**Background**

Hotels, gyms and families keep loose bottles of soap, shampoo and conditioner in the shower. They fall over, block the shelf and waste product. We want a triple soap dispenser, fixed to the wall of a shower or over a basin, refillable and worked by one hand without power. It sells in the middle of the market, so cost matters but the look does too: satin silver, to sit beside chrome fittings. Plan for 60,000 units a year.

**Goals**

- Three separate liquids, at least 350 ml of each.
- One stroke of the hand gives 1 to 1.6 ml into the palm below.
- The operating force stays under 22 N, the usual accessibility limit, in a one-second stroke with products as thick as 5 Pa·s.
- No dripping between uses with full containers.
- The user can see when a liquid is running low.
- Refilling, and rinsing a container at the basin, needs no tools and leaves the unit on the wall.
- A clogged outlet can be cleared with the unit on the wall.

**Constraints**

- Wall space: 165 mm wide and 300 mm high. Reach from the wall: 90 mm, including anything the hand operates.
- Empty mass: at most 0.8 kg.
- Fixing: 4.2 mm screws in 6 mm wall plugs, with some adjustment for badly drilled holes. Where tiles may not be drilled, adhesive tape must be possible.
- Loads: a 60 N downward pull on the front of the full unit, and a 100 N push on any control at the end of its stroke.
- Environment: warm spray, soap, shampoo and hard water, every day.

**Design reasoning**

The hard part is thick conditioner. Moving 1.4 ml of it in a second takes pressure, and the hand has only 22 N to give. The same liquid must refill the pump on the way back, when only a spring is working. I settle the pump first and fit the housing round it.

**Which way up, and which way to press**

Three equal columns at a 50 mm pitch, each 48 mm wide, make 148 mm. Each column gets its own bottle and pump, so one set of tools serves all three liquids.

A bottle standing neck up would need a dip tube. With 5 Pa·s liquid, a 200 mm tube of 6 mm bore and 1.4 ml drawn in one second, the loss is 128 × 5 × 0.2 × 1.4×10⁻⁶ / (π × 0.006⁴) = 44 kPa. My return spring gives only 52 kPa of suction at the end of its stroke, and valve and seal want their share. So the bottle hangs neck down and the soap runs to the pump.

The pump could lie in line under the neck, pressed upward. Bottle and pump would then stack to about 290 mm before any connection, and every press would push the unit up the wall. I lay the pump horizontal instead. The thumb presses toward the wall, the palm waits below, and the thrust goes straight back.

**Sharing out 22 newtons**

The bore is 12 mm and the stroke 12.3 mm: 113 mm² × 12.3 mm = 1.39 ml, with some to spare for air trapped in the pump. For the same volume, a 14 mm bore would need only 9 mm of stroke, but the same pressure and suction would cost 36% more force, and the thickest soap would then take about 25 N. A 10 mm bore would need 17.7 mm; bore and button travel both grow by 5.4 mm, and the unit would reach 97 mm from the wall. At 12 mm the button's crown stands 86 mm out.

The return spring is 0.9 mm stainless wire, 16 mm outside, with 6.5 active coils. Its rate is 70,000 × 0.9⁴ / (8 × 15.1³ × 6.5) = 0.257 N/mm. Compressed by 23 mm at rest and 35.3 mm when pressed, it gives 5.9 and 9.1 N. That leaves 12.9 N, or 114 kPa on the piston, for soap and seal drag. A weaker spring would ease the press and starve the refill. The spring sits outside the collar, out of the soap.

People press a button at its edge, so the piston is guided at two places about 35 mm apart: an acetal collar round the stem, and a blind hole round a thin tail. The piston is acetal too, running in a PP body. A silicone seal with lips facing both ways holds pressure and suction. The piston lands on a shoulder in the bore before the spring closes. A 100 N push then passes through the pump body into a hollow post on the chassis, at about 100 / 30.7 = 3.3 MPa.

**Soap that stays put**

Pump outlet and bottle cap each hold a 5 mm stainless ball, pressed up onto a 90° seat by a light spring. The spring gives 0.11 N over a contact circle of 9.8 mm², so the valve opens at about 11 kPa. A full bottle's head is 0.25 m × 10 kPa/m = 2.5 kPa. The same PP nozzle holds ball and spring in both places. Its ports are 3.2 mm across.

Because the inlet valve sits in the cap, it also shuts the bottle while it is turned over. The cap's spigot plugs into a socket on the pump, where a silicone grommet seals on the nozzle's tip. A hard jab may raise 3.6 bar, which lifts the cap with 0.36 × 28 = 10 N, so two claws on the sleeve snap over the cap's ring. Air follows through a small umbrella valve in the cap, behind a baffle that keeps bubbles away from the inlet.

**Getting the bottle out**

The bottle is blown HDPE, unpigmented so that the level shows, with a 28-400 neck. Two arms of the chassis clip its waist. It lifts 16 mm to unplug and then comes forward, so it needs about 13 mm of free wall above the unit.

The cover comes off first. A lip at its top and two lugs low in its sides drop 5.5 mm behind ledges on the chassis, and two springy fingers click into the lip. A thumb under a tab at the left wall lifts it, and at 8 mm it draws off forward. Screws would need a tool; a hinged door would swing into the next column.

The window is 93 mm long and sits low, because "running low" is what the user needs to see. It shows the level from roughly a tenth to half full.

**Pieces for 60,000 a year**

At this volume moulds pay. Back plate, chassis, sleeve, cover, window and button are injection-moulded ABS: tough, and it takes silver paint. The back plate stays black, and the window is the transparent grade, MABS. Cover walls are 1.8 mm, which keeps the mass down. Chassis and sleeve meet at the nozzle's axis, so both pull straight from their moulds. One chassis for all three columns would save screws, but three alike need a third of the tool size.

Pump body, nozzle and cap are moulded PP, which soap doesn't attack. Acetal pieces are moulded too, and the piston is tumbled to clear flash. Seal, grommet and vent valve are compression-moulded silicone; the gasket is cut from strip. Springs are coiled and passivated. Balls and screws are bought.

**The wall**

The back plate has a flat rear for tape. Four wall screws sit behind the outer bottles. The lower slots stand upright and the upper ones lie level, which allows for holes drilled out of place; the upper pair therefore carries the weight. With 60 N of pull and about 18 N of full unit, even one screw alone would bear on its seat at 78 / (4.2 × 3) = 6.2 MPa.

**Putting it together**

Windows are welded into painted covers. Ball, spring and nozzle go into the pump outlet; then piston with seal, collar and grommet. Pump and sleeve are set on the chassis and screwed from behind. Spring and button follow from the front, and the button snaps into the stem. Three columns are screwed to the back plate from behind. After the wall screws come the capped bottles and the covers.

**Check against the brief**

- Capacity, 350 ml: met, at an estimated 409 ml to the brim.
- Dose, 1 to 1.6 ml: met, 1.39 ml swept. Air left in the duct could cut it to about 1.2 ml. At 5 Pa·s the spring, less drag, has only 26 to 54 kPa for the refill, so a hurried second press gives less; the wait is to be measured.
- Force, 22 N: met by estimate for a press near the middle, 19 N at 5 Pa·s in one second. The soap's 65 kPa takes 0.065 × 113 = 7.3 N, the spring 9.1 N and drag about 3 N. A fast jab, or a press at the very rim with dry guides, still goes over. The miss at the rim stays open: it calls for guides with less friction, or wider ports. The small bore also lets a hard jab pull more on the cap's claws, 10 N against 7 N with a 14 mm bore. To be tested.
- No drip: the valves hold on paper, 11 kPa against 2.5 kPa. The little soap left in the nozzle below the outlet ball may still fall as a drop. To be tested.
- Low level visible: met by the window's place; how clearly the level shows through the translucent bottle is to be tested.
- Refilling without tools: met. A hard squeeze of the inverted bottle will open its valve. Against such spills the cap may need a firmer valve spring, at some cost in suction; not settled yet.
- Clearing the outlet: met. Nozzle, spring and ball pull out downward through a 13 mm opening, with pliers. Changing a whole pump means taking the unit off the wall.
- Size: met, 148 mm wide, 270.5 mm high (283 mm while a bottle is lifted out), 86 mm from the wall.
- Mass, 0.8 kg: met by estimate, 0.66 kg.
- Screw fixing: met, with 4 mm of adjustment in each slot, though the two upper holes must be drilled level with each other, and the two lower ones 100 mm apart to within about 0.4 mm. Tape: the flat back allows it; its hold is to be tested.
- 60 N pull: met, with 6.2 MPa at worst on a wall screw's seat. If one column takes it all, on only one of its 2.9 mm screws, that and the column's own 6 N bear on the 2 mm plate at 66 / (2.9 × 2) = 11 MPa, and the cover's top lip is pulled forward with about 60 × 58 / 240 = 15 N, which bends its root at no more than 11 MPa. ABS yields at about 40 MPa.
- 100 N push: low stress at the button's centre, 3.3 MPa in the post and 100 / 25.5 = 3.9 MPa at the piston's seal groove. At the rim, 17 mm off, up to 1.7 N·m of bending comes on top; to be worked out, then tested on the whole column.
- Shower life of paint, springs and seals, stress cracking of the ABS snaps and screw bosses in shampoo, and wear of the acetal stem in its acetal collar: to be tested.
- Middle-market cost: not costed; moulds, pieces and assembly must be priced before release.

design.py (build123d, millimetres) builds the pieces and their assembly, and ends with product, the parts list, where each made piece names the folder of its shop programs. Its other words: bodies: what moves as one, the first standing still; joins: how the copies of a body hold; joints: a tree, each at 0 in the pose drawn; stops: copies that meet at the end of a range; followers: pushed along until they touch; springs: their two ends; order: each copy with the way it comes from, and how far; show: about six seconds of the product at work; stands: false if it is held, hung or bolted down; mounted: what a wall, door or bench holds; limbs: a latch, tab or flap that bends as part of its piece; carries: the load of its use; yearly: how many are made in a year; spec: the ratings, loads, sizes and flows of such a product. Part 1 of 2:

FILE: design.py
from math import radians, sqrt, tan

from build123d import *


# Housing and pump are drawn on their backs: y up from the button's axis, z out from the back plate.
# Bottle, cap and valves are drawn upright, about z.
PITCH = 50
COLUMNS = (-PITCH, 0, PITCH)
WALL = 1.8
DRAFT, CORE_DRAFT = 0.5, 0.8  # on the cover, and on bosses and seats
SLOPE = tan(radians(CORE_DRAFT))
PLAY = 0.2
FIT = 0.3  # clearance on a diameter
PRESS, BARB = 0.2, 0.22  # interference on a diameter, and the ring that locks a pressed piece

# Cover and window
WIDTH, HEIGHT, DEPTH = 48, 250, 60
EDGE_R = 1.5
INSIDE_X, INSIDE_TOP = WIDTH / 2 - WALL, HEIGHT - WALL
ARCH_R = 18.4
WINDOW_W, WINDOW_L, WINDOW_Y = 8.5, 93, 102.5
LENS_RISE = 1.4
WINDOW_LAP, WINDOW_T = 3, 1.2  # welding flange
LUG_X, LUG_Y, LUG_L = 19.6, 14, 7  # side hooks, low enough to pass under the bottle
LIP_W, LIP_H = 24, 7  # top hook, shaped as an arrowhead
HOOK_T, HOOK_RAMP, REAR_LEAD = 1.6, 0.7, 0.5
TAB_L, TAB_H = 14, 10  # thumb tab under the left wall

# Back plate
PLATE_W, PLATE_T, PLATE_BOTTOM, PLATE_TOP = 2 * PITCH + WIDTH, 5, 4, 244
LOBE_R, LOBE_Y = 22.3, 3.5
WEB, RIB = 2, 1.2
PLATE_RIBS_Y = (0, 70, 125, 180)
RAILS_X = [side * PITCH / 2 + edge * (PITCH - WIDTH + RIB) / 2 for side in (-1, 1) for edge in (-1, 1)]  # under the covers' walls
WALL_SCREW_D, WALL_SCREW_L = 4.2, 32  # for 6 mm plugs
WALL_SEAT, WALL_RECESS, WALL_SLOT = 3, 9, 4  # thickness under their heads, room round them, and their adjustment
WALL_SCREWS_Y = (46, 208)  # the lower slots stand upright, the upper ones lie level
WALL_SCREWS = [(x, y) for x in (-PITCH, PITCH) for y in WALL_SCREWS_Y]
BACK_SCREWS_Y = (30, 225)

# Thread-forming screws
SCREW_D, SCREW_L, PILOT_D, CLEAR_D, BOSS_D, WELL_D = 2.9, 9.5, 2.3, 3.3, 6, 6.2
BOSS_H = SCREW_L - WEB + 0.5

# Chassis and sleeve
BARREL_R, SLEEVE_R, RING_R, SEAM = 20.5, 20, 19.7, 27  # the cradle stands proud of the sleeve at their seam
SPINE_X, SPINE_RIB, SPINE_TOP = LUG_X - 0.3, 1.5, INSIDE_TOP - LIP_H - 1
LEDGE_X, LEDGE_L, LEDGE_RAMP = INSIDE_X - 0.3, 5.5, 1.2  # a lift by the ledges' length frees the cover
POST_TOP = INSIDE_TOP - 2 * WEB * tan(radians(DRAFT))  # carries the cover's drafted roof
CRADLE_BACK, CRADLE_FRONT = 13.5, 13  # heights of the cradle's sides
FINGER_X, FINGER_W, FINGER_GAP, CATCH = LIP_W / 2 + PLAY, 2.8, 1.5, 0.7  # snap fingers that hold the cover down
FINGER_ROOT, FINGER_TIP, LIP_NECK = 224, INSIDE_TOP - 0.5, INSIDE_TOP - 2.3
CLIP_X, CLIP_Y, CLIP_W, CLIP_L = LEDGE_X - WEB, 180, 14, 33.5  # arms that hold the bottle's waist
CLIP_NOSE, CLIP_CATCH, CLIP_Z = 6, 1.5, SEAM + 1.5  # width, height and place of their noses
JOIN_X, JOIN_Y, JOIN_Z = 14.5, 7, SEAM - 2  # the sleeve's screws
JOINS = [(-JOIN_X, JOIN_Y), (JOIN_X, JOIN_Y)]
BULKHEAD, BULKHEAD_R = 39.5, 10.7
DRIP_D = 13  # the nozzle's tip stands free in this opening, and can be pulled through it for cleaning
CLAW_X, CLAW_T, CLAW_CATCH = 17.1, 2.2, 0.8  # claws that hold the cap down against the pump's pressure
CLAW_BACK, CLAW_FRONT, CLAW_ROOT = 4, 10, 13  # their reach behind and before the seam, and the height of their roots

# Button
BUTTON_D, BUTTON_RIM, DOME = 34, 78.6, 2.5
BUTTON_L, FLOOR_R, RELIEF = 23, 8.3, 0.7
PEG_D, PEG_BORE, PEG_L = 7, 3.6, 24
PEG_STEP, PEG_CATCH, PEG_BARB = 19.5, 21.3, 0.6  # the neck behind its barbs, from the button's floor, and their height
PEG_NECK_R, BARB_W = PEG_D / 2 - 0.1 - PEG_BARB, 4.4

# Pump, z from the axis of its ports
BORE, STROKE, PUMP_WALL = 12, 12.3, 1.7
MOUTH, HEAD_L, DUCT_END = 26.8, 8, -10.3
PISTON_Z = MOUTH - HEAD_L
BORE_END = PISTON_Z - STROKE
TAIL_D, TAIL_L, DUCT_W, DUCT_H = 6, 16.3, 3.6, 11.6
PUMP_END, STUB_D, STUB_L = DUCT_END - PUMP_WALL, 4, 3
PUMP_R, BEAD, BEAD_Z = BORE / 2 + PUMP_WALL, 0.45, MOUTH - 6.8
STEM_D, STEM_L = 10, BUTTON_RIM - SEAM - MOUTH
GROOVE_D, GROOVE_L, LAND = 7.2, 4.9, 1.6
COLLAR_T, GUIDE_L = 1.5, STEM_L - STROKE - 0.5
SOCKET_R, SOCKET_BORE, SOCKET_TOP, SOCKET_LEAD = 8.5, 12, 21.3, 1.9
GROMMET_D, GROMMET_Y, GROMMET_H, GROMMET_FOOT = 9.6, 7.5, 5, 1.2
RETURN_SPRING = dict(wire=0.9, outer=16, active_coils=6.5, free_length=46.3, fitted_length=STEM_L - COLLAR_T)

# Check valves, heights from the end of the tube that holds the nozzle
BALL_D, LIFT, PORT_D, CAGE_D, PLUG_D, TUBE_D = 5, 1.5, 3.2, 7, 9, 11.6
SEAT = 5.7  # foot of the 90 degree seat
BALL_Z = SEAT + CAGE_D / 2 - BALL_D / sqrt(2)
FLANGE_T, FLANGE_LEAD, TIP_D, TIP_L = 1.5, 0.9, 6, 4.5
NOZZLE_FLOOR, SPRING_FOOT = -1.6, 0.3
VALVE_SPRING = dict(wire=0.2, outer=4, active_coils=4, free_length=5.4)
SPRING_TOP = BALL_Z - sqrt(BALL_D**2 - (VALVE_SPRING["outer"] - 2 * VALVE_SPRING["wire"]) ** 2) / 2
VALVE_SPRING["fitted_length"] = round(SPRING_TOP - SPRING_FOOT, 2)
OUTLET_Y = FLANGE_T + TIP_L - BARREL_R
SOCKET_STEP = GROMMET_Y + GROMMET_H + PLAY
INLET_Y = SOCKET_STEP + FLANGE_T

# Bottle and cap with a 28-400 neck finish
NECK_D, THREAD_D, THREAD_PITCH, NECK_H, THREAD_START = 25, 27.4, 4.23, 10.2, 2.2
FLANK, NECK_TURNS = tan(radians(30)), 1.5
CAP_D, CAP_BORE, CAP_CREST, CAP_T, CAP_H, SPIGOT_L = 30.8, 27.7, 25.4, 1.6, 12.3, 9.5
THREAD_ARC, THREAD_ANGLES = 24, range(0, 360, 45)  # the cap's thread is in eight short lengths, with bridges between them that hold the floor flat, and needs no unscrewing core
CAP_RING_R, CAP_RING_H = CLAW_X - 0.1, 1.6
GASKET_T, GASKET_SQUEEZE, GASKET_W = 1.5, 0.3, 3
VENT_X, VENT_D, VENT_STEM, VENT_T, VENT_SET = 7.5, 6, 1.8, 0.5, 0.25
BAFFLE_X, BAFFLE_W, BAFFLE_H = 3.7, 16, 18
CAP_Y = INLET_Y + SPIGOT_L
RIM = CAP_T + GASKET_T - GASKET_SQUEEZE  # of the bottle, above the cap's underside
BOTTLE_W, BOTTLE_BACK, BOTTLE_FRONT, BOTTLE_TOP = 42.8, 4.2, 56.5, 246.5
BOTTLE_WALL, BOTTLE_R, SHOULDER = 0.9, 4, 3
CHANNEL_W, CHANNEL_DEPTH = 7, 4.2
UNPLUG = 16  # lifted so far, the bottle can be drawn forward
WAIST_X, WAIST_STEP, WAIST_RAMP = CLIP_X - 0.1, 1.4, 4

BASE = (Align.CENTER, Align.CENTER, Align.MIN)
TOP = (Align.CENTER, Align.CENTER, Align.MAX)
REARWARD = Plane((0, 0, 0), x_dir=(-1, 0, 0), z_dir=(0, 0, -1))


def make_back_plate():
    lobes, middle = [(x, LOBE_Y) for x in COLUMNS], (0, (PLATE_BOTTOM + PLATE_TOP) / 2)
    slots = [Pos(x, y) * Rot(0, 0, 90 if y == WALL_SCREWS_Y[0] else 0) for x, y in WALL_SCREWS]
    with BuildPart() as plate:
        with BuildSketch(REARWARD) as outline, Locations(middle):
            Rectangle(PLATE_W, PLATE_TOP - PLATE_BOTTOM)
            fillet(outline.vertices().group_by(Axis.Y)[-1], 3)
            fillet(outline.vertices().group_by(Axis.Y)[0], 1.5)
        with BuildSketch(REARWARD), Locations(lobes):
            Circle(LOBE_R)
        extrude(amount=PLATE_T, taper=1)
        # ribbed tray, flat toward the wall for tape, with rails on which the covers slide
        with BuildSketch():
            with Locations(middle):
                RectangleRounded(PLATE_W - 2 * WEB, PLATE_TOP - PLATE_BOTTOM - 2 * WEB, 1)
            with Locations(lobes):
                Circle(LOBE_R - WEB)
            with Locations([(x, 0) for x in (*COLUMNS, *RAILS_X)]):
                Rectangle(RIB, 2 * HEIGHT, mode=Mode.SUBTRACT)
            with Locations([(0, y) for y in PLATE_RIBS_Y]):
                Rectangle(PLATE_W, RIB, mode=Mode.SUBTRACT)
            with Locations([(x, y) for x in COLUMNS for y in BACK_SCREWS_Y]):
                Circle(WELL_D / 2 + WALL, mode=Mode.SUBTRACT)
            with Locations(slots):
                SlotCenterToCenter(WALL_SLOT, WALL_RECESS + 2 * RIB, mode=Mode.SUBTRACT)
        extrude(amount=WEB - PLATE_T, mode=Mode.SUBTRACT)
        with Locations([Pos(x, y, -PLATE_T) * Rot(180, 0, 0) for x in COLUMNS for y in BACK_SCREWS_Y]):
            CounterBoreHole(CLEAR_D / 2, WELL_D / 2, PLATE_T - WEB)
        # slots and seats for the wall screws, behind the outer bottles
        for width, depth in ((WALL_SCREW_D + 0.4, PLATE_T), (WALL_RECESS, PLATE_T - WALL_SEAT)):
            with BuildSketch(), Locations(slots):
                SlotCenterToCenter(WALL_SLOT, width)
            extrude(amount=-depth, mode=Mode.SUBTRACT)
    return plate.part


def ledge(low, top):
    """Side view of a ledge, with a ramp that leads the cover's hook in behind it."""
    return [(low, WEB), (top - LEDGE_RAMP, WEB), (top, WEB + LEDGE_RAMP), (top, 2 * WEB), (low, 2 * WEB)]


def make_chassis():
    nose, post = LIP_W / 2 - CATCH, FINGER_X + FINGER_W + FINGER_GAP
    middle, openings = nose - FINGER_GAP, [(0, y) for y in WALL_SCREWS_Y]
    with BuildPart() as chassis:
        # cradle: a trough whose sides stay under the cover's hooks
        for radius, floor, mode in ((BARREL_R, 0, Mode.ADD), (BARREL_R - WALL, WEB, Mode.SUBTRACT)):
            with BuildSketch(REARWARD.offset(-SEAM)), Locations((0, PITCH / 2)):
                SlotCenterToCenter(PITCH, 2 * radius, rotation=90)
            extrude(amount=SEAM - floor, taper=1, mode=mode)
        with BuildSketch(Plane.YZ):
            Polygon((CRADLE_BACK, 0), (HEIGHT, 0), (HEIGHT, SEAM), (CRADLE_FRONT, SEAM), (CRADLE_BACK, WEB), align=None)
        extrude(amount=WIDTH, both=True, mode=Mode.SUBTRACT)
        chamfer(chassis.faces().sort_by(Axis.Z)[-1].edges().filter_by(GeomType.CIRCLE).sort_by(SortBy.RADIUS)[-1], 0.3)
        # spine, with openings for the wall screws
        with BuildSketch():
            Polygon((0, 0), (SPINE_X, 0), (SPINE_X, FINGER_ROOT), (middle, FINGER_ROOT), (middle, SPINE_TOP), (0, SPINE_TOP), align=None)
            mirror(about=Plane.YZ)
            with Locations(openings):
                Circle((WALL_RECESS + WALL_SLOT) / 2, mode=Mode.SUBTRACT)
        extrude(amount=WEB)
        # two fingers that grip the neck of the cover's top hook, and beside them posts for its roof
        with BuildSketch():
            Polygon((FINGER_X, FINGER_ROOT), (FINGER_X + FINGER_W, FINGER_ROOT), (FINGER_X + FINGER_W, FINGER_TIP), (FINGER_X, FINGER_TIP),
                    (nose, LIP_NECK + 0.5), (nose, LIP_NECK), (FINGER_X, LIP_NECK - CATCH - PLAY), align=None)
            with Locations((post, FINGER_ROOT)):
                Rectangle(SPINE_X - post, POST_TOP - FINGER_ROOT, align=Align.MIN)
            mirror(about=Plane.YZ)
        extrude(amount=2 * WEB)
        # ribs behind the bottle, pads that centre the cover, and the roots of fingers, arms and ledges
        with BuildSketch(Plane.XY.offset(WEB)):
            for x, y, width, length in ((FINGER_X, JOIN_Y, SPINE_RIB, FINGER_ROOT - JOIN_Y),
                                        (FINGER_X, FINGER_ROOT - LEDGE_L, SPINE_X - FINGER_X, LEDGE_L),
                                        (SPINE_X, SPINE_TOP, LEDGE_X - SPINE_X, POST_TOP - SPINE_TOP),
                                        (FINGER_X, CLIP_Y - CLIP_W / 2, LEDGE_X - FINGER_X, CLIP_W),
                                        (SPINE_X - WEB, LUG_Y, WEB, LEDGE_L)):
                with Locations((x, y)):
                    Rectangle(width, length, align=Align.MIN)
            mirror(about=Plane.YZ)
        extrude(amount=WEB)
        # ledges for the cover's hooks
        for x, width, low, top in ((SPINE_X, LEDGE_X - SPINE_X, LUG_Y, LUG_Y + LEDGE_L), (-LEDGE_X, LEDGE_X - SPINE_X, LUG_Y, LUG_Y + LEDGE_L),
                                   (-middle, 2 * middle, SPINE_TOP - WEB, INSIDE_TOP - LIP_H + LEDGE_L)):
            with BuildSketch(Plane.YZ.offset(x)):
                Polygon(*ledge(low, top), align=None)
            extrude(amount=width)
        # arms that clip round the bottle's waist; their noses are moulded through windows in the spine
        with BuildSketch(Plane.XY.offset(2 * WEB)):
            with Locations((CLIP_X + WEB / 2, CLIP_Y)):
                Rectangle(WEB, CLIP_W)
            mirror(about=Plane.YZ)
        extrude(amount=CLIP_L - 2 * WEB, taper=DRAFT)
        with BuildSketch(Plane.XZ.offset(-CLIP_Y)):
            root, tip = CLIP_X + 0.5, CLIP_X + 0.3 - CLIP_CATCH
            Polygon((root, CLIP_Z - 0.2), (root, CLIP_L), (tip, CLIP_Z + 1.4), (tip, CLIP_Z + 0.8), align=None)
            mirror(about=Plane.YZ)
        extrude(amount=CLIP_NOSE / 2, both=True)
        with BuildSketch(), Locations([(side * (CLIP_X - WEB), CLIP_Y) for side in (-1, 1)]):
            Rectangle(2 * WEB, CLIP_NOSE + 1)
        extrude(amount=2 * WEB, taper=DRAFT, mode=Mode.SUBTRACT)
        # keel, and on it the bosses for the back plate's screws
        with BuildSketch(Plane.XY.offset(WEB)):
            Rectangle(SPINE_RIB, BACK_SCREWS_Y[-1], align=(Align.CENTER, Align.MIN))
            with Locations(openings):
                Rectangle(BOSS_D, WALL_RECESS + WALL_SLOT + 1, mode=Mode.SUBTRACT)
        extrude(amount=BOSS_H - WEB - 0.5, taper=CORE_DRAFT)
        for d, mode in ((BOSS_D, Mode.ADD), (PILOT_D + 0.1, Mode.SUBTRACT)):
            with BuildSketch(), Locations([(0, y) for y in BACK_SCREWS_Y]):
                Circle(d / 2)
            extrude(amount=BOSS_H, taper=CORE_DRAFT, mode=mode)
        # post that takes the pump's thrust
        with BuildSketch(Plane.XY.offset(WEB)):
            Circle(STUB_D / 2 + WALL + PLAY)
        extrude(amount=SEAM + PUMP_END - WEB, taper=CORE_DRAFT)
        with BuildSketch(REARWARD.offset(-SEAM - PUMP_END)):
            Circle((STUB_D + FIT) / 2 + STUB_L * SLOPE)
        extrude(amount=SEAM + PUMP_END - WEB, taper=CORE_DRAFT, mode=Mode.SUBTRACT)
        # wells for the sleeve's screws, tied to the sides
        with BuildSketch(Plane.XY.offset(WEB)):
            with Locations(JOINS[1]):
                Circle(WELL_D / 2 + 1.7)
                Rectangle(BARREL_R - JOIN_X - 1, BOSS_D, align=(Align.MIN, Align.CENTER))
            mirror(about=Plane.YZ)
        extrude(amount=SEAM - WEB, taper=CORE_DRAFT)
        with BuildSketch(), Locations(JOINS):
            Circle(WELL_D / 2 + PLAY)
        extrude(amount=JOIN_Z - WEB, taper=CORE_DRAFT, mode=Mode.SUBTRACT)
        with Locations([(x, y, SEAM) for x, y in JOINS]):
            CounterBoreHole(CLEAR_D / 2, (BOSS_D + FIT) / 2, SEAM - JOIN_Z)
        with Locations(Pos(0, 0, SEAM) * Rot(90, 0, 0)):
            Cylinder(DRIP_D / 2, WIDTH, align=BASE, mode=Mode.SUBTRACT)
    return chassis.part


def make_sleeve():
    length, bulkhead = DEPTH - SEAM, BULKHEAD - SEAM
    step, ring = length - WALL - FIT, CAP_Y + CAP_RING_H
    with BuildPart() as sleeve:
        with BuildSketch(Plane.XZ) as section:
            Polygon((ARCH_R, 0), (SLEEVE_R, 0), (RING_R, length), (ARCH_R, length),
                    (ARCH_R - PLAY, bulkhead + WALL), (BULKHEAD_R, bulkhead + WALL), (BULKHEAD_R, bulkhead),
                    (ARCH_R - PLAY, bulkhead), align=None)
            fillet(section.vertices().group_by(Axis.Y)[-1], 0.4)
            chamfer(section.vertices().sort_by(Axis.X)[-1], 0.3)
            fillet(section.vertices().filter_by(lambda v: v.X > BULKHEAD_R + 1 and 1 < v.Y < length - 1), 0.5)
        revolve(axis=Axis.Z)
        # the upper half stands behind the cover's front, with a ramp that leads it down
        with BuildSketch(Plane.XZ):
            Polygon((0, step), (ARCH_R + 0.5, step), (SLEEVE_R, step - 1.5), (SLEEVE_R, length), (0, length), align=None)
        revolve(axis=Axis.Z, revolution_arc=180, mode=Mode.SUBTRACT)
        # claws that snap over the cap's ring
        for reach, foot in ((CLAW_FRONT, (3, JOIN_Y + 1.5)), (-CLAW_BACK, (CRADLE_BACK + 1,) * 2)):
            with BuildSketch(Plane.XY.offset(0.3)):
                nose = CAP_RING_R - CLAW_CATCH
                Polygon((CLAW_X + CLAW_T, foot[0]), (CLAW_X + CLAW_T, ring + 5), (CLAW_X + CLAW_T - 1, ring + 5),
                        (nose, ring + CLAW_CATCH + 0.6), (nose, ring + CLAW_CATCH), (CLAW_X, ring - 0.1), (CLAW_X, foot[1]), align=None)
                mirror(about=Plane.YZ)
            extrude(amount=abs(reach), dir=(0, 0, reach), taper=DRAFT)
        # screw bosses that enter the chassis's wells
        with BuildSketch(REARWARD.offset(-bulkhead)), Locations(JOINS):
            Circle(BOSS_D / 2 + PLAY)
        extrude(amount=BULKHEAD - JOIN_Z, taper=CORE_DRAFT)
        for plane, d, depth in ((Plane.XY.offset(JOIN_Z - SEAM), PILOT_D + 0.1, SCREW_L - 1),
                                (REARWARD.offset(-bulkhead - WALL), CLEAR_D, BULKHEAD + WALL - JOIN_Z - SCREW_L + 1)):
            with BuildSketch(plane), Locations(JOINS):
                Circle(d / 2)
            extrude(amount=depth, taper=CORE_DRAFT, mode=Mode.SUBTRACT)
        # notches for the pump's socket and the nozzle
        Cylinder(SOCKET_R + FIT / 2, WIDTH, rotation=(-90, 0, 0), align=BASE, mode=Mode.SUBTRACT)
        Cylinder(DRIP_D / 2, WIDTH, rotation=(90, 0, 0), align=BASE, mode=Mode.SUBTRACT)
    return sleeve.part


def make_cover():
    neck, lip_end = LIP_W / 2 - CATCH - 0.1, round(INSIDE_TOP - LIP_H, 1)
    with BuildPart() as cover:
        with BuildSketch(Plane.XY.offset(PLAY)):
            Rectangle(WIDTH, HEIGHT, align=(Align.CENTER, Align.MIN))
        extrude(amount=DEPTH - PLAY, taper=DRAFT)
        fillet([e for e in cover.edges() if e.center().Y > 1 and (e.center().Z > 1 or e.center().Y > INSIDE_TOP)], EDGE_R)
        with BuildSketch(Plane.XY.offset(PLAY)):
            Rectangle(2 * INSIDE_X, 2 * INSIDE_TOP)
        extrude(amount=DEPTH - WALL - PLAY, taper=DRAFT, mode=Mode.SUBTRACT)
        with BuildSketch(Plane.XY.offset(PLAY)):
            Rectangle(2 * (INSIDE_X + REAR_LEAD), 2 * INSIDE_TOP - 2)  # bevels that lead the walls over the chassis
        extrude(amount=2 * REAR_LEAD, taper=45, mode=Mode.SUBTRACT)
        with BuildSketch(Plane.XY.offset(DEPTH)):
            Circle(ARCH_R)
            with Locations((0, WINDOW_Y)):
                SlotOverall(WINDOW_L, WINDOW_W, rotation=90)
        extrude(amount=-WALL, mode=Mode.SUBTRACT)
        fillet([e for wire in cover.faces().sort_by(Axis.Z)[-1].wires() for e in wire.edges()
                if abs(e.center().X) < ARCH_R and e.center().Y < INSIDE_TOP], 0.4)
        # thumb tab: the left wall runs on downward between the barrels
        with BuildSketch(Plane((-WIDTH / 2, 0, PLAY), x_dir=(0, 1, 0), z_dir=(1, 0, -tan(radians(DRAFT))))) as tab:
            Polygon((1, 0), (1, TAB_L + 2), (0.3 - TAB_H, TAB_L), (-TAB_H, 0), align=None)
            fillet(tab.vertices().sort_by_distance((-TAB_H, TAB_L, 0))[0], 3)
        extrude(amount=WALL, dir=(1, 0, 0))
        # hooks that drop behind the chassis's ledges, with ramps at their ends
        with BuildPart() as hooks:
            with BuildSketch(Plane.XY.offset(PLAY)):
                with Locations((LUG_X, LUG_Y)):
                    Rectangle(INSIDE_X + REAR_LEAD - LUG_X, LUG_L, align=Align.MIN)
                Polygon((0, lip_end), (LIP_W / 2 - 2, lip_end), (LIP_W / 2, LIP_NECK - CATCH - 0.7), (LIP_W / 2, LIP_NECK - CATCH - 0.1),
                        (neck, LIP_NECK), (neck, INSIDE_TOP), (0, INSIDE_TOP), align=None)
                mirror(about=Plane.YZ)
            extrude(amount=HOOK_T)
            chamfer([e for e in hooks.edges().group_by(Axis.Z)[-1] if round(e.center().Y, 1) in (LUG_Y, lip_end)], HOOK_RAMP)
            chamfer([e for e in hooks.edges().group_by(Axis.Z)[0]
                     if round(e.center().Y, 1) in (LUG_Y, lip_end) or round(abs(e.center().X), 1) == LUG_X], 0.4)
    return cover.part

def make_window():
    half = (WINDOW_W - PLAY) / 2
    crown_r = (half**2 + LENS_RISE**2) / (2 * LENS_RISE)
    with BuildPart() as window:
        with BuildSketch(Plane.XY.offset(WALL - crown_r)):
            SlotCenterToCenter(WINDOW_L - WINDOW_W, 2 * crown_r, rotation=90)
            split(bisect_by=Plane.YZ)
        revolve(axis=Axis((0, 0, WALL - crown_r), (0, 1, 0)))
        split(bisect_by=Plane.XY.offset(WALL - LENS_RISE))
        extrude(window.faces().sort_by(Axis.Z)[0], amount=WALL - LENS_RISE)
        with BuildSketch():
            SlotOverall(WINDOW_L + 2 * WINDOW_LAP, WINDOW_W + 2 * WINDOW_LAP, rotation=90)
        extrude(amount=-WINDOW_T)
        with BuildSketch(Plane.XY.offset(-WINDOW_T)):
            SlotOverall(WINDOW_L - WALL, WINDOW_W - WALL, rotation=90)  # cored from behind
        extrude(amount=WALL - PLAY, taper=45, mode=Mode.SUBTRACT)
    return window.part

def make_button():
    """z = 0 is the rim of the dome, and the floor on which the piston's stem and the spring bear."""
    r, peg = BUTTON_D / 2, PEG_D / 2
    skirt, rim, barb = r + PLAY, ARCH_R - 2 * PLAY, PEG_NECK_R + PEG_BARB
    crown_r = (r**2 + DOME**2) / (2 * DOME)
    with BuildPart() as button:
        with BuildSketch(Plane.XZ) as section:
            with BuildLine():
                crown = RadiusArc((0, DOME), (r, 0), crown_r)
                Polyline(crown @ 1, (skirt, RIB - BUTTON_L), (rim, RIB - BUTTON_L), (rim, -BUTTON_L),  # rim against side knocks
                         (skirt - WALL + 0.1, -BUTTON_L), (r - WALL, -WALL + 0.4), (FLOOR_R, 0),
                         (peg + 0.8, 0), (peg + 0.7, RELIEF), (peg + 0.05, RELIEF),  # groove against sink over the peg
                         (barb, -PEG_STEP), (PEG_NECK_R, -PEG_STEP), (PEG_NECK_R - 0.1, -PEG_L),  # peg
                         (PEG_BORE / 2, -PEG_L), (PEG_BORE / 2 - PLAY, RELIEF), (0, RELIEF), crown @ 0)
            make_face()
            fillet(section.vertices().sort_by_distance((r, 0, 0))[0], 0.5)
        revolve(axis=Axis.Z)
        # four ribs stiffen the dome and centre the spring
        with BuildSketch(), Locations([Rot(0, 0, a) * Pos(FLOOR_R, 0) for a in (60, 120, 240, 300)]):
            Rectangle(r - FLOOR_R - 1, RIB, align=(Align.MIN, Align.CENTER))
        extrude(amount=-4, taper=CORE_DRAFT)
        # two barbed prongs, slit from the peg, snap into the stem's windows
        with BuildSketch([Plane.XZ.rotated((0, 0, a)) for a in (-30, 150)]):
            Polygon((PEG_NECK_R - PLAY, -PEG_CATCH), (barb, -PEG_CATCH), (barb, -PEG_CATCH - 0.6), (PEG_NECK_R - PLAY, -PEG_L), align=None)
        revolve(axis=Axis.Z, revolution_arc=60)
        with BuildSketch(Plane.XY.offset(-PEG_L)), Locations([Rot(0, 0, a) * Pos(PEG_NECK_R - PLAY, 0) for a in (54, 126, 234, 306)]):
            Rectangle(3, RIB + 0.1)
        extrude(amount=PEG_L - 4, taper=DRAFT, mode=Mode.SUBTRACT)
        # two openings in the hidden end of the skirt, through which the barbs' square faces are moulded
        with BuildSketch(Plane.XY.offset(-PEG_CATCH)), Locations((-r, 0), (r, 0)):
            Rectangle(2 * WALL + 1, BARB_W)
        extrude(amount=PEG_CATCH - PEG_STEP, mode=Mode.SUBTRACT)
    return button.part


def barbed_seat(radius, top):
    """The side of a nozzle's plug, or of its seat: a lead-in, and a slight taper with a ring that locks it."""
    steps = ((0, BARB), (0.6, 0), (1.5, 0), (1.7, BARB), (2.1, BARB), (2.9, 0), (top, 0))
    return [(radius - z * SLOPE + out, z) for z, out in steps]


def valve_pocket():
    """Half section of the room for a nozzle and a ball, with the seat and its port."""
    throat = SEAT + (CAGE_D - PORT_D) / 2
    return [(0, 0), *barbed_seat(PLUG_D / 2, SEAT), (CAGE_D / 2, SEAT), (PORT_D / 2, throat),
            (PORT_D / 2, SPIGOT_L + CAP_T), (0, SPIGOT_L + CAP_T)]


def socket_pocket():
    """Half section of the inlet port, the grommet's pocket, the cone on which the cap's nozzle seats, and the funnel that leads it in."""
    pocket, bore = GROMMET_D / 2, SOCKET_BORE / 2
    return [(0, 0), (PORT_D / 2, 0), (PORT_D / 2, DUCT_H / 2 + 0.5), (PORT_D / 2 + 0.8, GROMMET_Y), (pocket - 0.1, GROMMET_Y),
            (pocket + BARB, GROMMET_Y + 0.6), (pocket + BARB, GROMMET_Y + GROMMET_FOOT), (pocket, GROMMET_Y + GROMMET_FOOT + PLAY),
            (TUBE_D / 2 - FLANGE_LEAD, SOCKET_STEP), (bore, SOCKET_STEP + FLANGE_LEAD + bore - TUBE_D / 2),
            (bore + 0.1, SOCKET_TOP - SOCKET_LEAD), (bore + SOCKET_LEAD, SOCKET_TOP), (0, SOCKET_TOP)]


def pump_room():
    """The bore with a lead-in for the seal, the guide for the piston's tail, and the upright duct that joins them to both valves."""
    guide = (TAIL_D + PLAY) / 2
    with BuildPart() as room:
        with BuildSketch(Plane.XZ):
            Polygon((0, DUCT_END), (guide, DUCT_END), (guide + 0.12, BORE_END), (BORE / 2, BORE_END + 0.1),
                    (BORE / 2 + 0.16, MOUTH - 1), (BORE / 2 + 0.6, MOUTH), (0, MOUTH), align=None)
        revolve(axis=Axis.Z)
        with BuildSketch(REARWARD.offset(-BORE_END - 1)):
            RectangleRounded(DUCT_W, DUCT_H, 0.8)
        extrude(amount=BORE_END + 1 - DUCT_END, taper=DRAFT)
    return room.part


def make_pump_body():
    """z = 0 is the axis of its socket and outlet"""
    rear_r, flange, pocket_r = TAIL_D / 2 + PUMP_WALL, BULKHEAD - SEAM, GROMMET_D / 2 + PUMP_WALL
    with BuildPart() as pump:
        # barrel, with a stub for the chassis's post, a flange for the sleeve and a bead for the collar
        with BuildSketch(Plane.XZ):
            Polygon((0, PUMP_END - STUB_L), (STUB_D / 2, PUMP_END - STUB_L + 0.1), (STUB_D / 2, PUMP_END),
                    (rear_r, PUMP_END + 0.1), (rear_r, BORE_END - PUMP_WALL), (PUMP_R, BORE_END - PUMP_WALL + 0.3), (PUMP_R, flange),
                    (BULKHEAD_R - FIT / 2, flange + PLAY), (BULKHEAD_R - FIT / 2, flange + WALL - PLAY), (PUMP_R, flange + WALL),
                    (PUMP_R, BEAD_Z), (PUMP_R + BEAD, BEAD_Z + BEAD), (PUMP_R + BEAD, BEAD_Z + 1), (PUMP_R, BEAD_Z + 2.5),
                    (PUMP_R, MOUTH), (0, MOUTH), align=None)
        revolve(axis=Axis.Z)
        # wall round the duct
        with BuildSketch(Plane.YZ), Locations((0, PUMP_END + 0.1)):
            Rectangle(DUCT_H + 2 * PUMP_WALL - FIT, BORE_END - PUMP_END - 1, align=(Align.CENTER, Align.MIN))
        extrude(amount=DUCT_W / 2 + PUMP_WALL, both=True, taper=1)
        # socket above, outlet below
        with BuildSketch():
            Polygon((0, OUTLET_Y), (TUBE_D / 2, OUTLET_Y), (TUBE_D / 2, -BORE / 2), (DUCT_W / 2, -TAIL_D / 2 - 2),
                    (DUCT_W / 2, TAIL_D / 2 + 1), (pocket_r, GROMMET_Y - 1), (pocket_r, SOCKET_STEP - 1), (SOCKET_R, SOCKET_STEP + 4),
                    (SOCKET_R, SOCKET_TOP), (0, SOCKET_TOP), align=None)
        revolve(axis=Axis.Y)
        with BuildSketch():
            Polygon(*socket_pocket(), align=None)
            with Locations((0, OUTLET_Y)):
                Polygon(*valve_pocket(), align=None)
        revolve(axis=Axis.Y, mode=Mode.SUBTRACT)
        add(pump_room(), mode=Mode.SUBTRACT)
    return pump.part


def piston_hollow():
    """Half section of the core in stem, head and tail, with the step behind which the button's barbs catch."""
    socket, core, end = PEG_D / 2 + 0.1, TAIL_D / 2 - 1.4, HEAD_L + STEM_L
    return [(socket, end), (socket - 0.15, end - PEG_STEP), (PEG_NECK_R + 0.05, end - PEG_STEP - 0.6), (PEG_NECK_R - 0.05, HEAD_L),
            (GROOVE_D / 2 - 1.4, HEAD_L - 1), (GROOVE_D / 2 - 1.5, LAND), (core, 0), (core - PLAY, 1.5 - TAIL_L), (0, 1.5 - TAIL_L)]


def make_piston():
    """Guide tail, head with the seal's groove, and stem. Only tail and stem bear. z = 0 is the head's face"""
    tail, head, stem, stem_end = TAIL_D / 2, BORE / 2 - 0.25, STEM_D / 2, HEAD_L + STEM_L
    land = head - 0.5  # meets the bore's end, and lets the pressure past to the seal's lips
    with BuildPart() as piston:
        with BuildSketch(Plane.XZ):
            Polygon((0, -TAIL_L), (tail - 0.4, -TAIL_L + 0.1), (tail, -TAIL_L + 0.5), (tail, 0), (land, 0.1), (land, LAND - 0.1),
                    (GROOVE_D / 2, LAND), (GROOVE_D / 2, LAND + GROOVE_L), (head, LAND + GROOVE_L + 0.1), (head, HEAD_L - 0.05),
                    (stem, HEAD_L), (stem, stem_end), *piston_hollow(), align=None)
        revolve(axis=Axis.Z)
        # windows for the button's barbs
        with Locations((0, 0, stem_end - PEG_CATCH + 0.1)):
            Box(2 * STEM_D, BARB_W, PEG_L - PEG_CATCH, align=TOP, mode=Mode.SUBTRACT)
    return piston.part


def make_piston_seal():
    """Two U-seals back to back: one pair of lips holds the pressure, the other the suction"""
    inner, outer, end, web = GROOVE_D / 2, BORE / 2, (GROOVE_L - FIT) / 2, 0.55
    with BuildPart() as seal:
        with BuildSketch(Plane.XZ):
            # the outer lip flares to a narrow edge, which drags little; the inner side is stretched on the groove over its whole width
            Polygon((inner - 0.15, 0), (outer - 0.25, 0), (outer - 0.15, end - 0.6), (outer + 0.4, end), (outer - 0.3, end),
                    (outer - 0.7, end - 0.6), (outer - 0.9, web), (inner + 0.8, web), (inner + 0.45, end), (inner - 0.25, end),
                    align=None)
            mirror(about=Plane.XZ)
        revolve(axis=Axis.Z)
    return seal.part


def make_collar():
    """Guides the stem, seats the spring and ends the return stroke. z = 0 lies on the pump's mouth"""
    seat, groove, outer, barb = PUMP_R + 0.05, PUMP_R + BEAD + 0.05, PUMP_R + 1.7, BEAD_Z - MOUTH
    guide = (STEM_D + PLAY) / 2
    with BuildPart() as collar:
        with BuildSketch(Plane.XZ):
            Polygon((guide + 0.12, 0), (seat, 0), (seat, -1.2), (groove, -3), (groove, barb + BEAD), (seat, barb), (seat, barb - 0.5),
                    (groove, barb - 2), (outer, barb - 2), (outer - 0.1, COLLAR_T), (guide + 1.6, COLLAR_T), (guide + 1.4, GUIDE_L),
                    (guide, GUIDE_L), align=None)
        revolve(axis=Axis.Z)
        with BuildSketch(Plane.XY.offset(barb - 2)), PolarLocations(groove, 6):
            Rectangle(4, 1.8)  # slits that part the skirt into fingers
        extrude(amount=2 - barb, taper=1, mode=Mode.SUBTRACT)
    return collar.part


def make_nozzle():
    """Holds a ball and its spring, under the pump and under the cap. z = 0 lies on the tube's end"""
    plug, top, tip = (PLUG_D + PRESS) / 2, SEAT - 0.1, -FLANGE_T - TIP_L
    spring_r, ball_r = VALVE_SPRING["outer"] / 2 + 0.1, BALL_D / 2 + 0.15
    stop = BALL_Z - LIFT - sqrt(BALL_D**2 / 4 - spring_r**2)
    with BuildPart() as nozzle:
        with BuildSketch(Plane.XZ):
            Polygon((PORT_D / 2 + 0.1, tip), (TIP_D / 2 - 0.5, tip), (TIP_D / 2, tip + 0.8), (TIP_D / 2 + 0.05, -FLANGE_T),
                    (TUBE_D / 2 - FLANGE_LEAD, -FLANGE_T), (TUBE_D / 2, FLANGE_LEAD - FLANGE_T), (TUBE_D / 2, 0), *barbed_seat(plug, top),
                    (CAGE_D / 2, top), (CAGE_D / 2 - 0.1, PLAY), (PORT_D / 2, NOZZLE_FLOOR), align=None)
        revolve(axis=Axis.Z)
        # three ribs guide the ball, end its lift, and hold the spring above the funnel, so that the soap passes under it
        with BuildSketch([Plane.XZ.rotated((0, 0, a)) for a in (0, 120, 240)]):
            Polygon((PORT_D / 2, NOZZLE_FLOOR), (plug - 0.5, -1), (plug - 0.5, top), (ball_r + 0.1, top), (ball_r, stop),
                    (spring_r, stop), (spring_r, SPRING_FOOT), (PORT_D / 2, SPRING_FOOT), align=None)
        extrude(amount=0.45, both=True)
    return nozzle.part


def make_grommet():
    """Its bead seals on the tip of the cap's nozzle, and its foot locks in the socket's groove"""
    outer, inner, bead_z = GROMMET_D / 2 + 0.15, TIP_D / 2 + 0.9, GROMMET_H - 1.3
    with BuildPart() as grommet:
        with BuildSketch(Plane.XZ):
            with BuildLine():
                bead = ThreePointArc((inner, GROMMET_H), (TIP_D / 2 - 0.3, bead_z), (inner, 2 * bead_z - GROMMET_H))
                Polyline(bead @ 1, (inner, 0), (outer - PLAY, 0), (outer + BARB, 0.6), (outer + BARB, GROMMET_FOOT),
                         (outer, GROMMET_FOOT), (outer, GROMMET_H), bead @ 0)
            make_face()
        revolve(axis=Axis.Z)
    return grommet.part


def thread_ridge(root, crest, start, turns, tip=0.5):
    """A right-handed ridge with 30 degree flanks, that starts on +x at that height. tip: half the width of its crest."""
    foot = root + (0.3 if root > crest else -0.3)
    half = tip + abs(crest - foot) * FLANK
    section = Face(Wire.make_polygon([(foot, 0, start - half), (crest, 0, start - tip), (crest, 0, start + tip), (foot, 0, start + half)]))
    path = Edge.make_helix(THREAD_PITCH, turns * THREAD_PITCH, root, center=(0, 0, start))
    return Solid.sweep(section, Wire([path]), is_frenet=True)


def cap_thread_height(angle):
    """The middle of the cap's thread, which bears on the upper flank of the neck's."""
    return RIM + THREAD_START + 1.03 + (THREAD_D - CAP_CREST) / 2 * FLANK + THREAD_PITCH * angle / 360


def cap_window(angle):
    """The opening through which a length of the cap's thread is moulded. It lies outside the gasket's seal."""
    inner, outer, top = CAP_CREST / 2, CAP_BORE / 2 + 0.15, cap_thread_height(angle + THREAD_ARC / 2)
    with BuildPart() as window:
        with BuildSketch(Plane.XZ.rotated((0, 0, angle))):
            Polygon((inner - 0.1, 0), (outer + PLAY, 0), (outer, top), (inner, top), align=None)
        revolve(axis=Axis.Z, revolution_arc=THREAD_ARC)
        draft(window.faces().filter_by(GeomType.PLANE).sort_by(Axis.Z)[1:-1], Plane.XY.offset(top), 1)
    return window.part


def make_cap():
    """28-400 closure whose spigot holds the inlet valve, with a ring for the sleeve's claws. z = 0 is its underside"""
    skirt = CAP_D / 2
    with BuildPart() as cap:
        with BuildSketch(Plane.XZ):
            Polygon((0, -SPIGOT_L), (TUBE_D / 2 - 0.05, -SPIGOT_L), (TUBE_D / 2 + 0.1, 0), (CAP_RING_R - 0.6, 0), (CAP_RING_R, 0.6),
                    (CAP_RING_R, CAP_RING_H), (skirt + 0.15, CAP_RING_H + CAP_RING_R - skirt - 0.15), (skirt, CAP_H),
                    (CAP_BORE / 2 + 0.15, CAP_H), (CAP_BORE / 2, CAP_T), (3, CAP_T), (2.9, 0), (0, -2.9), align=None)
            with Locations((0, -SPIGOT_L)):
                Polygon(*valve_pocket(), align=None, mode=Mode.SUBTRACT)
        revolve(axis=Axis.Z)
        for angle in THREAD_ANGLES:
            add(cap_window(angle), mode=Mode.SUBTRACT)
            add(Rot(0, 0, angle) * thread_ridge(CAP_BORE / 2, CAP_CREST / 2, cap_thread_height(angle), THREAD_ARC / 360))
        with BuildSketch(Plane.XY.offset(CAP_RING_H)), PolarLocations(skirt, 24):
            Circle(0.7)  # grip ribs
        extrude(amount=CAP_H - CAP_RING_H - 0.5, taper=1)
        with BuildSketch(Plane.XY.offset(CAP_T)), Locations((BAFFLE_X, 0)):
            SlotOverall(BAFFLE_W, RIB, rotation=90)  # baffle: the vent's bubbles rise behind it, away from the inlet
        extrude(amount=BAFFLE_H, taper=DRAFT)
        with BuildSketch(), Locations((VENT_X, 0)):
            Circle(VENT_STEM / 2)
            SlotOverall(VENT_D - 1.6, 1, rotation=90)  # air passes beside the vent valve's stem
        extrude(amount=CAP_T, mode=Mode.SUBTRACT)
    return cap.part


def make_gasket():
    """Seals on the bottle's rim"""
    with BuildPart() as gasket:
        with BuildSketch():
            Circle(CAP_BORE / 2)
            Circle(CAP_BORE / 2 - GASKET_W, mode=Mode.SUBTRACT)
        extrude(amount=GASKET_T)
    return gasket.part


def make_vent_valve():
    """Umbrella valve: z = 0 is the cap's floor, on which its rim presses"""
    r, stem = VENT_D / 2, VENT_STEM / 2
    with BuildPart() as valve:
        with BuildSketch(Plane.XZ):
            Polygon((0, -CAP_T - 2), (stem - 0.3, -CAP_T - 2), (stem + 0.4, -CAP_T - 0.4), (stem + 0.4, -CAP_T), (stem, -CAP_T),
                    (stem, VENT_SET), (r - 0.4, -VENT_SET), (r, -VENT_SET), (r, VENT_T - VENT_SET),
                    (r - 0.4, VENT_T - VENT_SET + 0.05), (stem, VENT_SET + VENT_T + 0.05), (0, VENT_SET + VENT_T + 0.1), align=None)
        revolve(axis=Axis.Z)
    return valve.part


def bottle_form(inset):
    """The bottle's outside, or with an inset the room inside it. z = 0 is the rim of the neck."""
    half, top, neck = BOTTLE_W / 2 - inset, BOTTLE_TOP - CAP_Y - RIM - inset, NECK_D / 2 - inset
    back, front, low = SEAM - BOTTLE_BACK - inset, BOTTLE_FRONT - SEAM - inset, NECK_H + inset
    with BuildPart() as form:
        for plane, depth in ((Plane.XZ, front), (Plane.XZ.rotated((0, 0, 180)), back)):
            with BuildSketch(plane) as outline:
                Polygon((-neck - 2, low), (neck + 2, low), (half, low + SHOULDER), (half, top), (-half, top),
                        (-half, low + SHOULDER), align=None)
                fillet(outline.vertices(), BOTTLE_R - inset)
            extrude(amount=depth, taper=1)
        ends = form.faces().sort_by(Axis.Y)
        fillet(ends[0].edges() + ends[-1].edges(), BOTTLE_R - 1 - inset)
        # channel that clears the chassis's keel and bosses
        with BuildSketch() as channel:
            floor, side, mouth = back - CHANNEL_DEPTH, (CHANNEL_W + inset) / 2, (CHANNEL_W + inset) / 2 + CHANNEL_DEPTH
            Polygon((-side, floor), (side, floor), (mouth, back), (half, back + 0.5), (-half, back + 0.5), (-mouth, back), align=None)
            fillet(channel.vertices().group_by(Axis.Y)[0], 2 + inset)
            fillet(channel.vertices().filter_by(lambda v: abs(v.Y - back) < 0.01), BOTTLE_R - inset)
        extrude(amount=HEIGHT, mode=Mode.SUBTRACT)
        # waist for the chassis's arms, with a step for their noses, and long enough to unplug the bottle
        start, end = (y - CAP_Y - RIM for y in (CLIP_Y - CLIP_W / 2 - UNPLUG + 0.3, CLIP_Y + CLIP_W / 2))
        x, step, fall = WAIST_X - inset, SEAM - CLIP_Z + 0.6 + inset / 2, SEAM * tan(radians(1))
        for z, out in ((start - WAIST_RAMP, WAIST_RAMP), (start - inset / 2, 0), (end + inset / 2, 0), (end + WAIST_RAMP, WAIST_RAMP)):
            with BuildSketch(Plane.XY.offset(z)) as side, Locations((out, 0)):
                Polygon((x - 8, back + 1), (x - fall, back), (x, 0), (x, step), (x - WAIST_STEP, step - 0.8),
                        (x - WAIST_STEP - fall, -front), (x - 8, -front - 1), (WIDTH, -front - 1), (WIDTH, back + 1), align=None)
                fillet(side.vertices().filter_by(lambda v: min(abs(v.Y - back), abs(v.Y + front)) < 0.01), BOTTLE_R - inset)
        waist = loft(ruled=True, mode=Mode.SUBTRACT)
        mirror(waist, about=Plane.YZ, mode=Mode.SUBTRACT)
        Cylinder(neck, low + SHOULDER, align=BASE)
    return form.part


def make_bottle():
    """Holds 400 ml, filled to the foot of its neck"""
    outside, room = bottle_form(0), bottle_form(BOTTLE_WALL)
    with BuildPart() as bottle:
        add(outside)
        add(thread_ridge(NECK_D / 2, THREAD_D / 2, THREAD_START, NECK_TURNS))
        add(room, mode=Mode.SUBTRACT)
        # the blown wall follows the thread
        add(thread_ridge(NECK_D / 2 - BOTTLE_WALL, NECK_D / 2 - PLAY, THREAD_START, NECK_TURNS, 0.2), mode=Mode.SUBTRACT)
    return bottle.part


def make_spring(wire, outer, fitted_length, **_):
    """A coil with closed ends, drawn as the tube that it fills"""
    with BuildPart() as spring:
        Cylinder(outer / 2, fitted_length, align=BASE)
        Hole(outer / 2 - wire)
    return spring.part


def make_return_spring():
    return make_spring(**RETURN_SPRING)


def make_valve_spring():
    return make_spring(**VALVE_SPRING)


def make_ball():
    with BuildPart() as ball:
        Sphere(BALL_D / 2)
    return ball.part


def make_screw(d, length):
    """Pan head, cross recess; the thread is drawn plain"""
    with BuildPart() as screw:
        Cylinder(0.95 * d, 0.8 * d, align=BASE)
        fillet(screw.edges().sort_by(Axis.Z)[-1], 0.35 * d)
        with Locations((0, 0, 0.8 * d)), PolarLocations(0, 2, angular_range=180):
            Box(d, 0.25 * d, 0.5 * d, align=TOP, mode=Mode.SUBTRACT)
        Cylinder(d / 2, length - 0.8 * d, align=TOP)
        with Locations((0, 0, -length)):
            Cone(0.1 * d, d / 2, 0.8 * d, align=BASE)
    return screw.part


def at(x, height=0, out=0):
    """A point of the product: across, above the buttons' axis, and out from the back plate."""
    return (x, -out, BARREL_R + height)


def lying(x, height=0, out=0):
    return Pos(at(x, height, out)) * Rot(90, 0, 0)


def upright(x, height):
    return Pos(at(x, height, SEAM))


def limb_box(side, across, heights, depths):
    """Two corners of the room round a springy limb, on that side of its piece."""
    return [list(corner) for corner in zip(sorted(side * x for x in across), heights, depths)]


VALVES = [(x, y) for y in (OUTLET_Y, INLET_Y) for x in COLUMNS]
FROM_BEHIND = Rot(180, 0, 0)

if __name__ == "__main__":
    chassis, sleeve, cover, window, button = make_chassis(), make_sleeve(), make_cover(), make_window(), make_button()
    pump_body, piston, piston_seal, collar = make_pump_body(), make_piston(), make_piston_seal(), make_collar()
    nozzle, grommet, ball, valve_spring = make_nozzle(), make_grommet(), make_ball(), make_valve_spring()
    bottle, cap, gasket, vent_valve = make_bottle(), make_cap(), make_gasket(), make_vent_valve()
    return_spring, screw, wall_screw = make_return_spring(), make_screw(SCREW_D, SCREW_L), make_screw(WALL_SCREW_D, WALL_SCREW_L)
    assembly = Compound(children=[
        lying(0) * make_back_plate(),  # Back plate-1
        *[lying(x) * chassis for x in COLUMNS],  # Chassis
        *[lying(x, 0, SEAM) * sleeve for x in COLUMNS],  # Sleeve
        *[lying(x) * cover for x in COLUMNS],  # Cover
        *[lying(x, WINDOW_Y, DEPTH - WALL) * window for x in COLUMNS],  # Window
        *[lying(x, 0, BUTTON_RIM) * button for x in COLUMNS],  # Button
        *[lying(x, 0, SEAM) * pump_body for x in COLUMNS],  # Pump body
        *[lying(x, 0, SEAM + PISTON_Z) * piston for x in COLUMNS],  # Piston
        *[lying(x, 0, SEAM + PISTON_Z + LAND + GROOVE_L / 2) * piston_seal for x in COLUMNS],  # Piston seal
        *[lying(x, 0, SEAM + MOUTH + COLLAR_T) * return_spring for x in COLUMNS],  # Return spring
        *[lying(x, 0, SEAM + MOUTH) * collar for x in COLUMNS],  # Collar
        *[upright(x, GROMMET_Y) * grommet for x in COLUMNS],  # Grommet
        *[upright(x, y) * nozzle for x, y in VALVES],  # Nozzle
        *[upright(x, y + SPRING_FOOT) * valve_spring for x, y in VALVES],  # Valve spring
        *[upright(x, y + BALL_Z) * ball for x, y in VALVES],  # Valve ball
        *[upright(x, CAP_Y) * cap for x in COLUMNS],  # Cap
        *[upright(x, CAP_Y + CAP_T) * gasket for x in COLUMNS],  # Gasket
        *[upright(x + VENT_X, CAP_Y + CAP_T) * vent_valve for x in COLUMNS],  # Vent valve
        *[upright(x, CAP_Y + RIM) * bottle for x in COLUMNS],  # Bottle
        *[lying(x + side, y, JOIN_Z - WEB) * FROM_BEHIND * screw for x in COLUMNS for side, y in JOINS],  # Screw
        *[lying(x, y, -WEB) * FROM_BEHIND * screw for x in COLUMNS for y in BACK_SCREWS_Y],  # Screw
        *[lying(x, y, WALL_SEAT - PLATE_T) * wall_screw for x, y in WALL_SCREWS],  # Wall screw
    ])

UP, DOWN, FRONT, BACK = [0, 0, 1], [0, 0, -1], [0, -1, 0], [0, 1, 0]
SILVER = "#b4b4b2 metallic paint"
UNHOOK = 8  # lifted by 6 to 18 mm, the cover is drawn off forward, as in the order of assembly
COVER_OFF = HEIGHT
UNSCREW = 720  # the thread lets go after one turn, and the cap is then lifted off
bodies = {"frame": []}
joins, joints, stops, springs, limbs, followers, columns, refills = ([] for _ in range(8))
for n, x in enumerate(COLUMNS, 1):
    m = n + len(COLUMNS)  # the inlet valve's copies follow the three outlets'
    bodies |= {
        f"button {n}": [f"Button-{n}", f"Piston-{n}", f"Piston seal-{n}"],
        f"cover {n}": [f"Cover-{n}", f"Window-{n}"],
        f"bottle {n}": [f"Bottle-{n}"],
        f"cap {n}": [f"Cap-{n}", f"Gasket-{n}", f"Vent valve-{n}", f"Nozzle-{m}", f"Valve spring-{m}"],
        f"outlet {n}": [f"Valve ball-{n}"],
        f"inlet {n}": [f"Valve ball-{m}"]}
    joins += [
        [f"Window-{n}", f"Cover-{n}", "weld"],  # ultrasonic; the ridge that melts on the flange isn't drawn
        [f"Button-{n}", f"Piston-{n}", "snap"], [f"Collar-{n}", f"Pump body-{n}", "snap"], [f"Vent valve-{n}", f"Cap-{n}", "snap"],
        # each of these has both a tight fit, which seals, and a ring in a groove, which holds
        [f"Grommet-{n}", f"Pump body-{n}", "press"], [f"Nozzle-{n}", f"Pump body-{n}", "snap"], [f"Nozzle-{m}", f"Cap-{n}", "snap"]]
    joints += [
        {"name": f"press {n}", "type": "slide", "on": "frame", "moves": f"button {n}", "at": at(x, 0, SEAM + MOUTH), "axis": BACK,
         "range": [0, STROKE]},
        {"name": f"cover {n}", "type": "slide", "on": "frame", "moves": f"cover {n}", "at": at(x, LUG_Y, WEB), "axis": UP,
         "range": [0, COVER_OFF], "comes_out": True, "holds_by": [f"Chassis-{n}", f"Cover-{n}"]},
        {"name": f"bottle {n}", "type": "slide", "on": "frame", "moves": f"bottle {n}", "at": at(x, INLET_Y, SEAM), "axis": UP,
         "range": [0, UNPLUG], "after": {f"cover {n}": COVER_OFF},
         "holds_by": "hand"},  # the claws hold it seated; lifted past them it is in the hand, and is drawn forward out of the arms
        {"name": f"unscrew {n}", "type": "screw", "on": f"bottle {n}", "moves": f"cap {n}", "at": at(x, CAP_Y, SEAM), "axis": DOWN,
         "pitch": THREAD_PITCH, "range": [0, UNSCREW], "comes_out": True, "after": {f"cover {n}": COVER_OFF, f"bottle {n}": UNPLUG},
         "holds_by": [f"Gasket-{n}", f"Bottle-{n}"]}]
    stops += [{"joint": f"press {n}", "at": 0, "between": [f"Piston-{n}", f"Collar-{n}"]},
              {"joint": f"press {n}", "at": STROKE, "between": [f"Piston-{n}", f"Pump body-{n}"]},
              {"joint": f"cover {n}", "at": 0, "between": [f"Cover-{n}", f"Chassis-{n}"]},
              {"joint": f"bottle {n}", "at": 0, "between": [f"Nozzle-{m}", f"Pump body-{n}"]},
              {"joint": f"bottle {n}", "at": UNPLUG, "between": [f"Bottle-{n}", f"left arm {n}"]}]
    springs += [{"copy": f"Return spring-{n}", "from": ["frame", at(x, 0, SEAM + MOUTH + COLLAR_T)],
                 "to": [f"button {n}", at(x, 0, BUTTON_RIM)]}]
    for valve, k, y, on, seat in ((f"outlet {n}", n, OUTLET_Y, "frame", f"Pump body-{n}"),
                                  (f"inlet {n}", m, INLET_Y, f"cap {n}", f"Cap-{n}")):
        joints += [{"name": valve, "type": "slide", "on": on, "moves": valve, "at": at(x, y + BALL_Z, SEAM), "axis": DOWN,
                    "range": [0, LIFT], "holds_by": "load"}]
        stops += [{"joint": valve, "at": 0, "between": [f"Valve ball-{k}", seat]},
                  {"joint": valve, "at": LIFT, "between": [f"Valve ball-{k}", f"Nozzle-{k}"]}]
        springs += [{"copy": f"Valve spring-{k}", "from": [on, at(x, y + SPRING_FOOT, SEAM)], "to": [valve, at(x, y + SPRING_TOP, SEAM)]}]
    for hand, side in (("left", -1), ("right", 1)):
        finger, claw, arm = (f"{hand} {name} {n}" for name in ("finger", "claw", "arm"))
        limbs += [
            {"name": finger, "of": f"Chassis-{n}", "at": at(x + side * (FINGER_X + FINGER_W / 2), FINGER_ROOT, WEB), "axis": [0, side, 0],
             "box": limb_box(side, (LIP_W / 2 - 1, FINGER_X + FINGER_W + PLAY), (FINGER_ROOT, HEIGHT), (-1, PLATE_T)), "range": [0, 2.1]},
            {"name": claw, "of": f"Sleeve-{n}", "at": at(x + side * (CLAW_X + CLAW_T / 2), CLAW_ROOT, SEAM), "axis": [0, side, 0],
             "box": limb_box(side, (CAP_RING_R - 1, INSIDE_X), (CLAW_ROOT, CAP_Y + CAP_H), (-CLAW_BACK, CLAW_FRONT + 1)), "range": [0, 3.6]},
            {"name": arm, "of": f"Chassis-{n}", "at": at(x + side * (CLIP_X + WEB / 2), CLIP_Y, BOTTLE_BACK), "axis": [0, 0, side],
             "box": limb_box(side, (CLIP_X - WEB, INSIDE_X), (CLIP_Y - CLIP_W, CLIP_Y + CLIP_W), (BOTTLE_BACK, DEPTH)), "range": [0, 3],
             "after": {f"cover {n}": COVER_OFF}}]
        followers += [{"joint": finger, "between": [finger, f"Cover-{n}"], "toward": -1},
                      {"joint": claw, "between": [claw, f"Cap-{n}"], "toward": -1}]
    columns += [
        {"group": f"plunger {n}", "steps": [{"put": [f"Piston-{n}"]}, {"put": [f"Piston seal-{n}"], "from": BACK, "travel": 12}]},
        {"group": f"pump {n}", "steps": [
            {"put": [f"Pump body-{n}"]},
            *({"put": [f"{piece}-{n}"], "from": DOWN, "travel": 15} for piece in ("Valve ball", "Valve spring", "Nozzle")),
            *({"put": [copy], "from": FRONT, "travel": 40} for copy in (f"@plunger {n}", f"Collar-{n}")),
            {"put": [f"Grommet-{n}"], "from": UP, "travel": 20}]},
        {"group": f"column {n}", "steps": [
            {"put": [f"Chassis-{n}"]},
            *({"put": [copy], "from": FRONT, "travel": 60} for copy in (f"@pump {n}", f"Sleeve-{n}")),
            {"put": [f"Screw-{2 * n - 1}", f"Screw-{2 * n}"], "from": BACK, "travel": 40},
            *({"put": [f"{piece}-{n}"], "from": FRONT, "travel": 25} for piece in ("Return spring", "Button"))]},
        {"put": [f"@column {n}"], "from": FRONT, "travel": 30},
        {"put": [f"Screw-{2 * m - 1}", f"Screw-{2 * m}"], "from": BACK, "travel": 20}]
    refills += [
        {"group": f"refill {n}", "steps": [
            {"put": [f"Cap-{n}"]},
            *({"put": [f"{piece}-{m}"], "from": DOWN, "travel": 15} for piece in ("Valve ball", "Valve spring", "Nozzle")),
            *({"put": [f"{piece}-{n}"], "from": UP, "travel": 20} for piece in ("Vent valve", "Gasket")),
            {"put": [f"Bottle-{n}"], "from": UP, "travel": 12, "lead": THREAD_PITCH, "at": at(x, CAP_Y, SEAM)}]},
        {"put": [f"@refill {n}"], "path": [[0, 0, UNPLUG], [0, -DEPTH, 0]]},
        {"group": f"front {n}", "steps": [{"put": [f"Cover-{n}"]}, {"put": [f"Window-{n}"], "from": BACK, "travel": DEPTH + 5}]},
        {"put": [f"@front {n}"], "path": [[0, 0, UNHOOK], [0, -DEPTH, 0]]}]
WALL_FIXINGS = [f"Wall screw-{k}" for k in range(1, len(WALL_SCREWS) + 1)]

product = {
    "name": "Triple soap dispenser",
    "yearly": 60000,
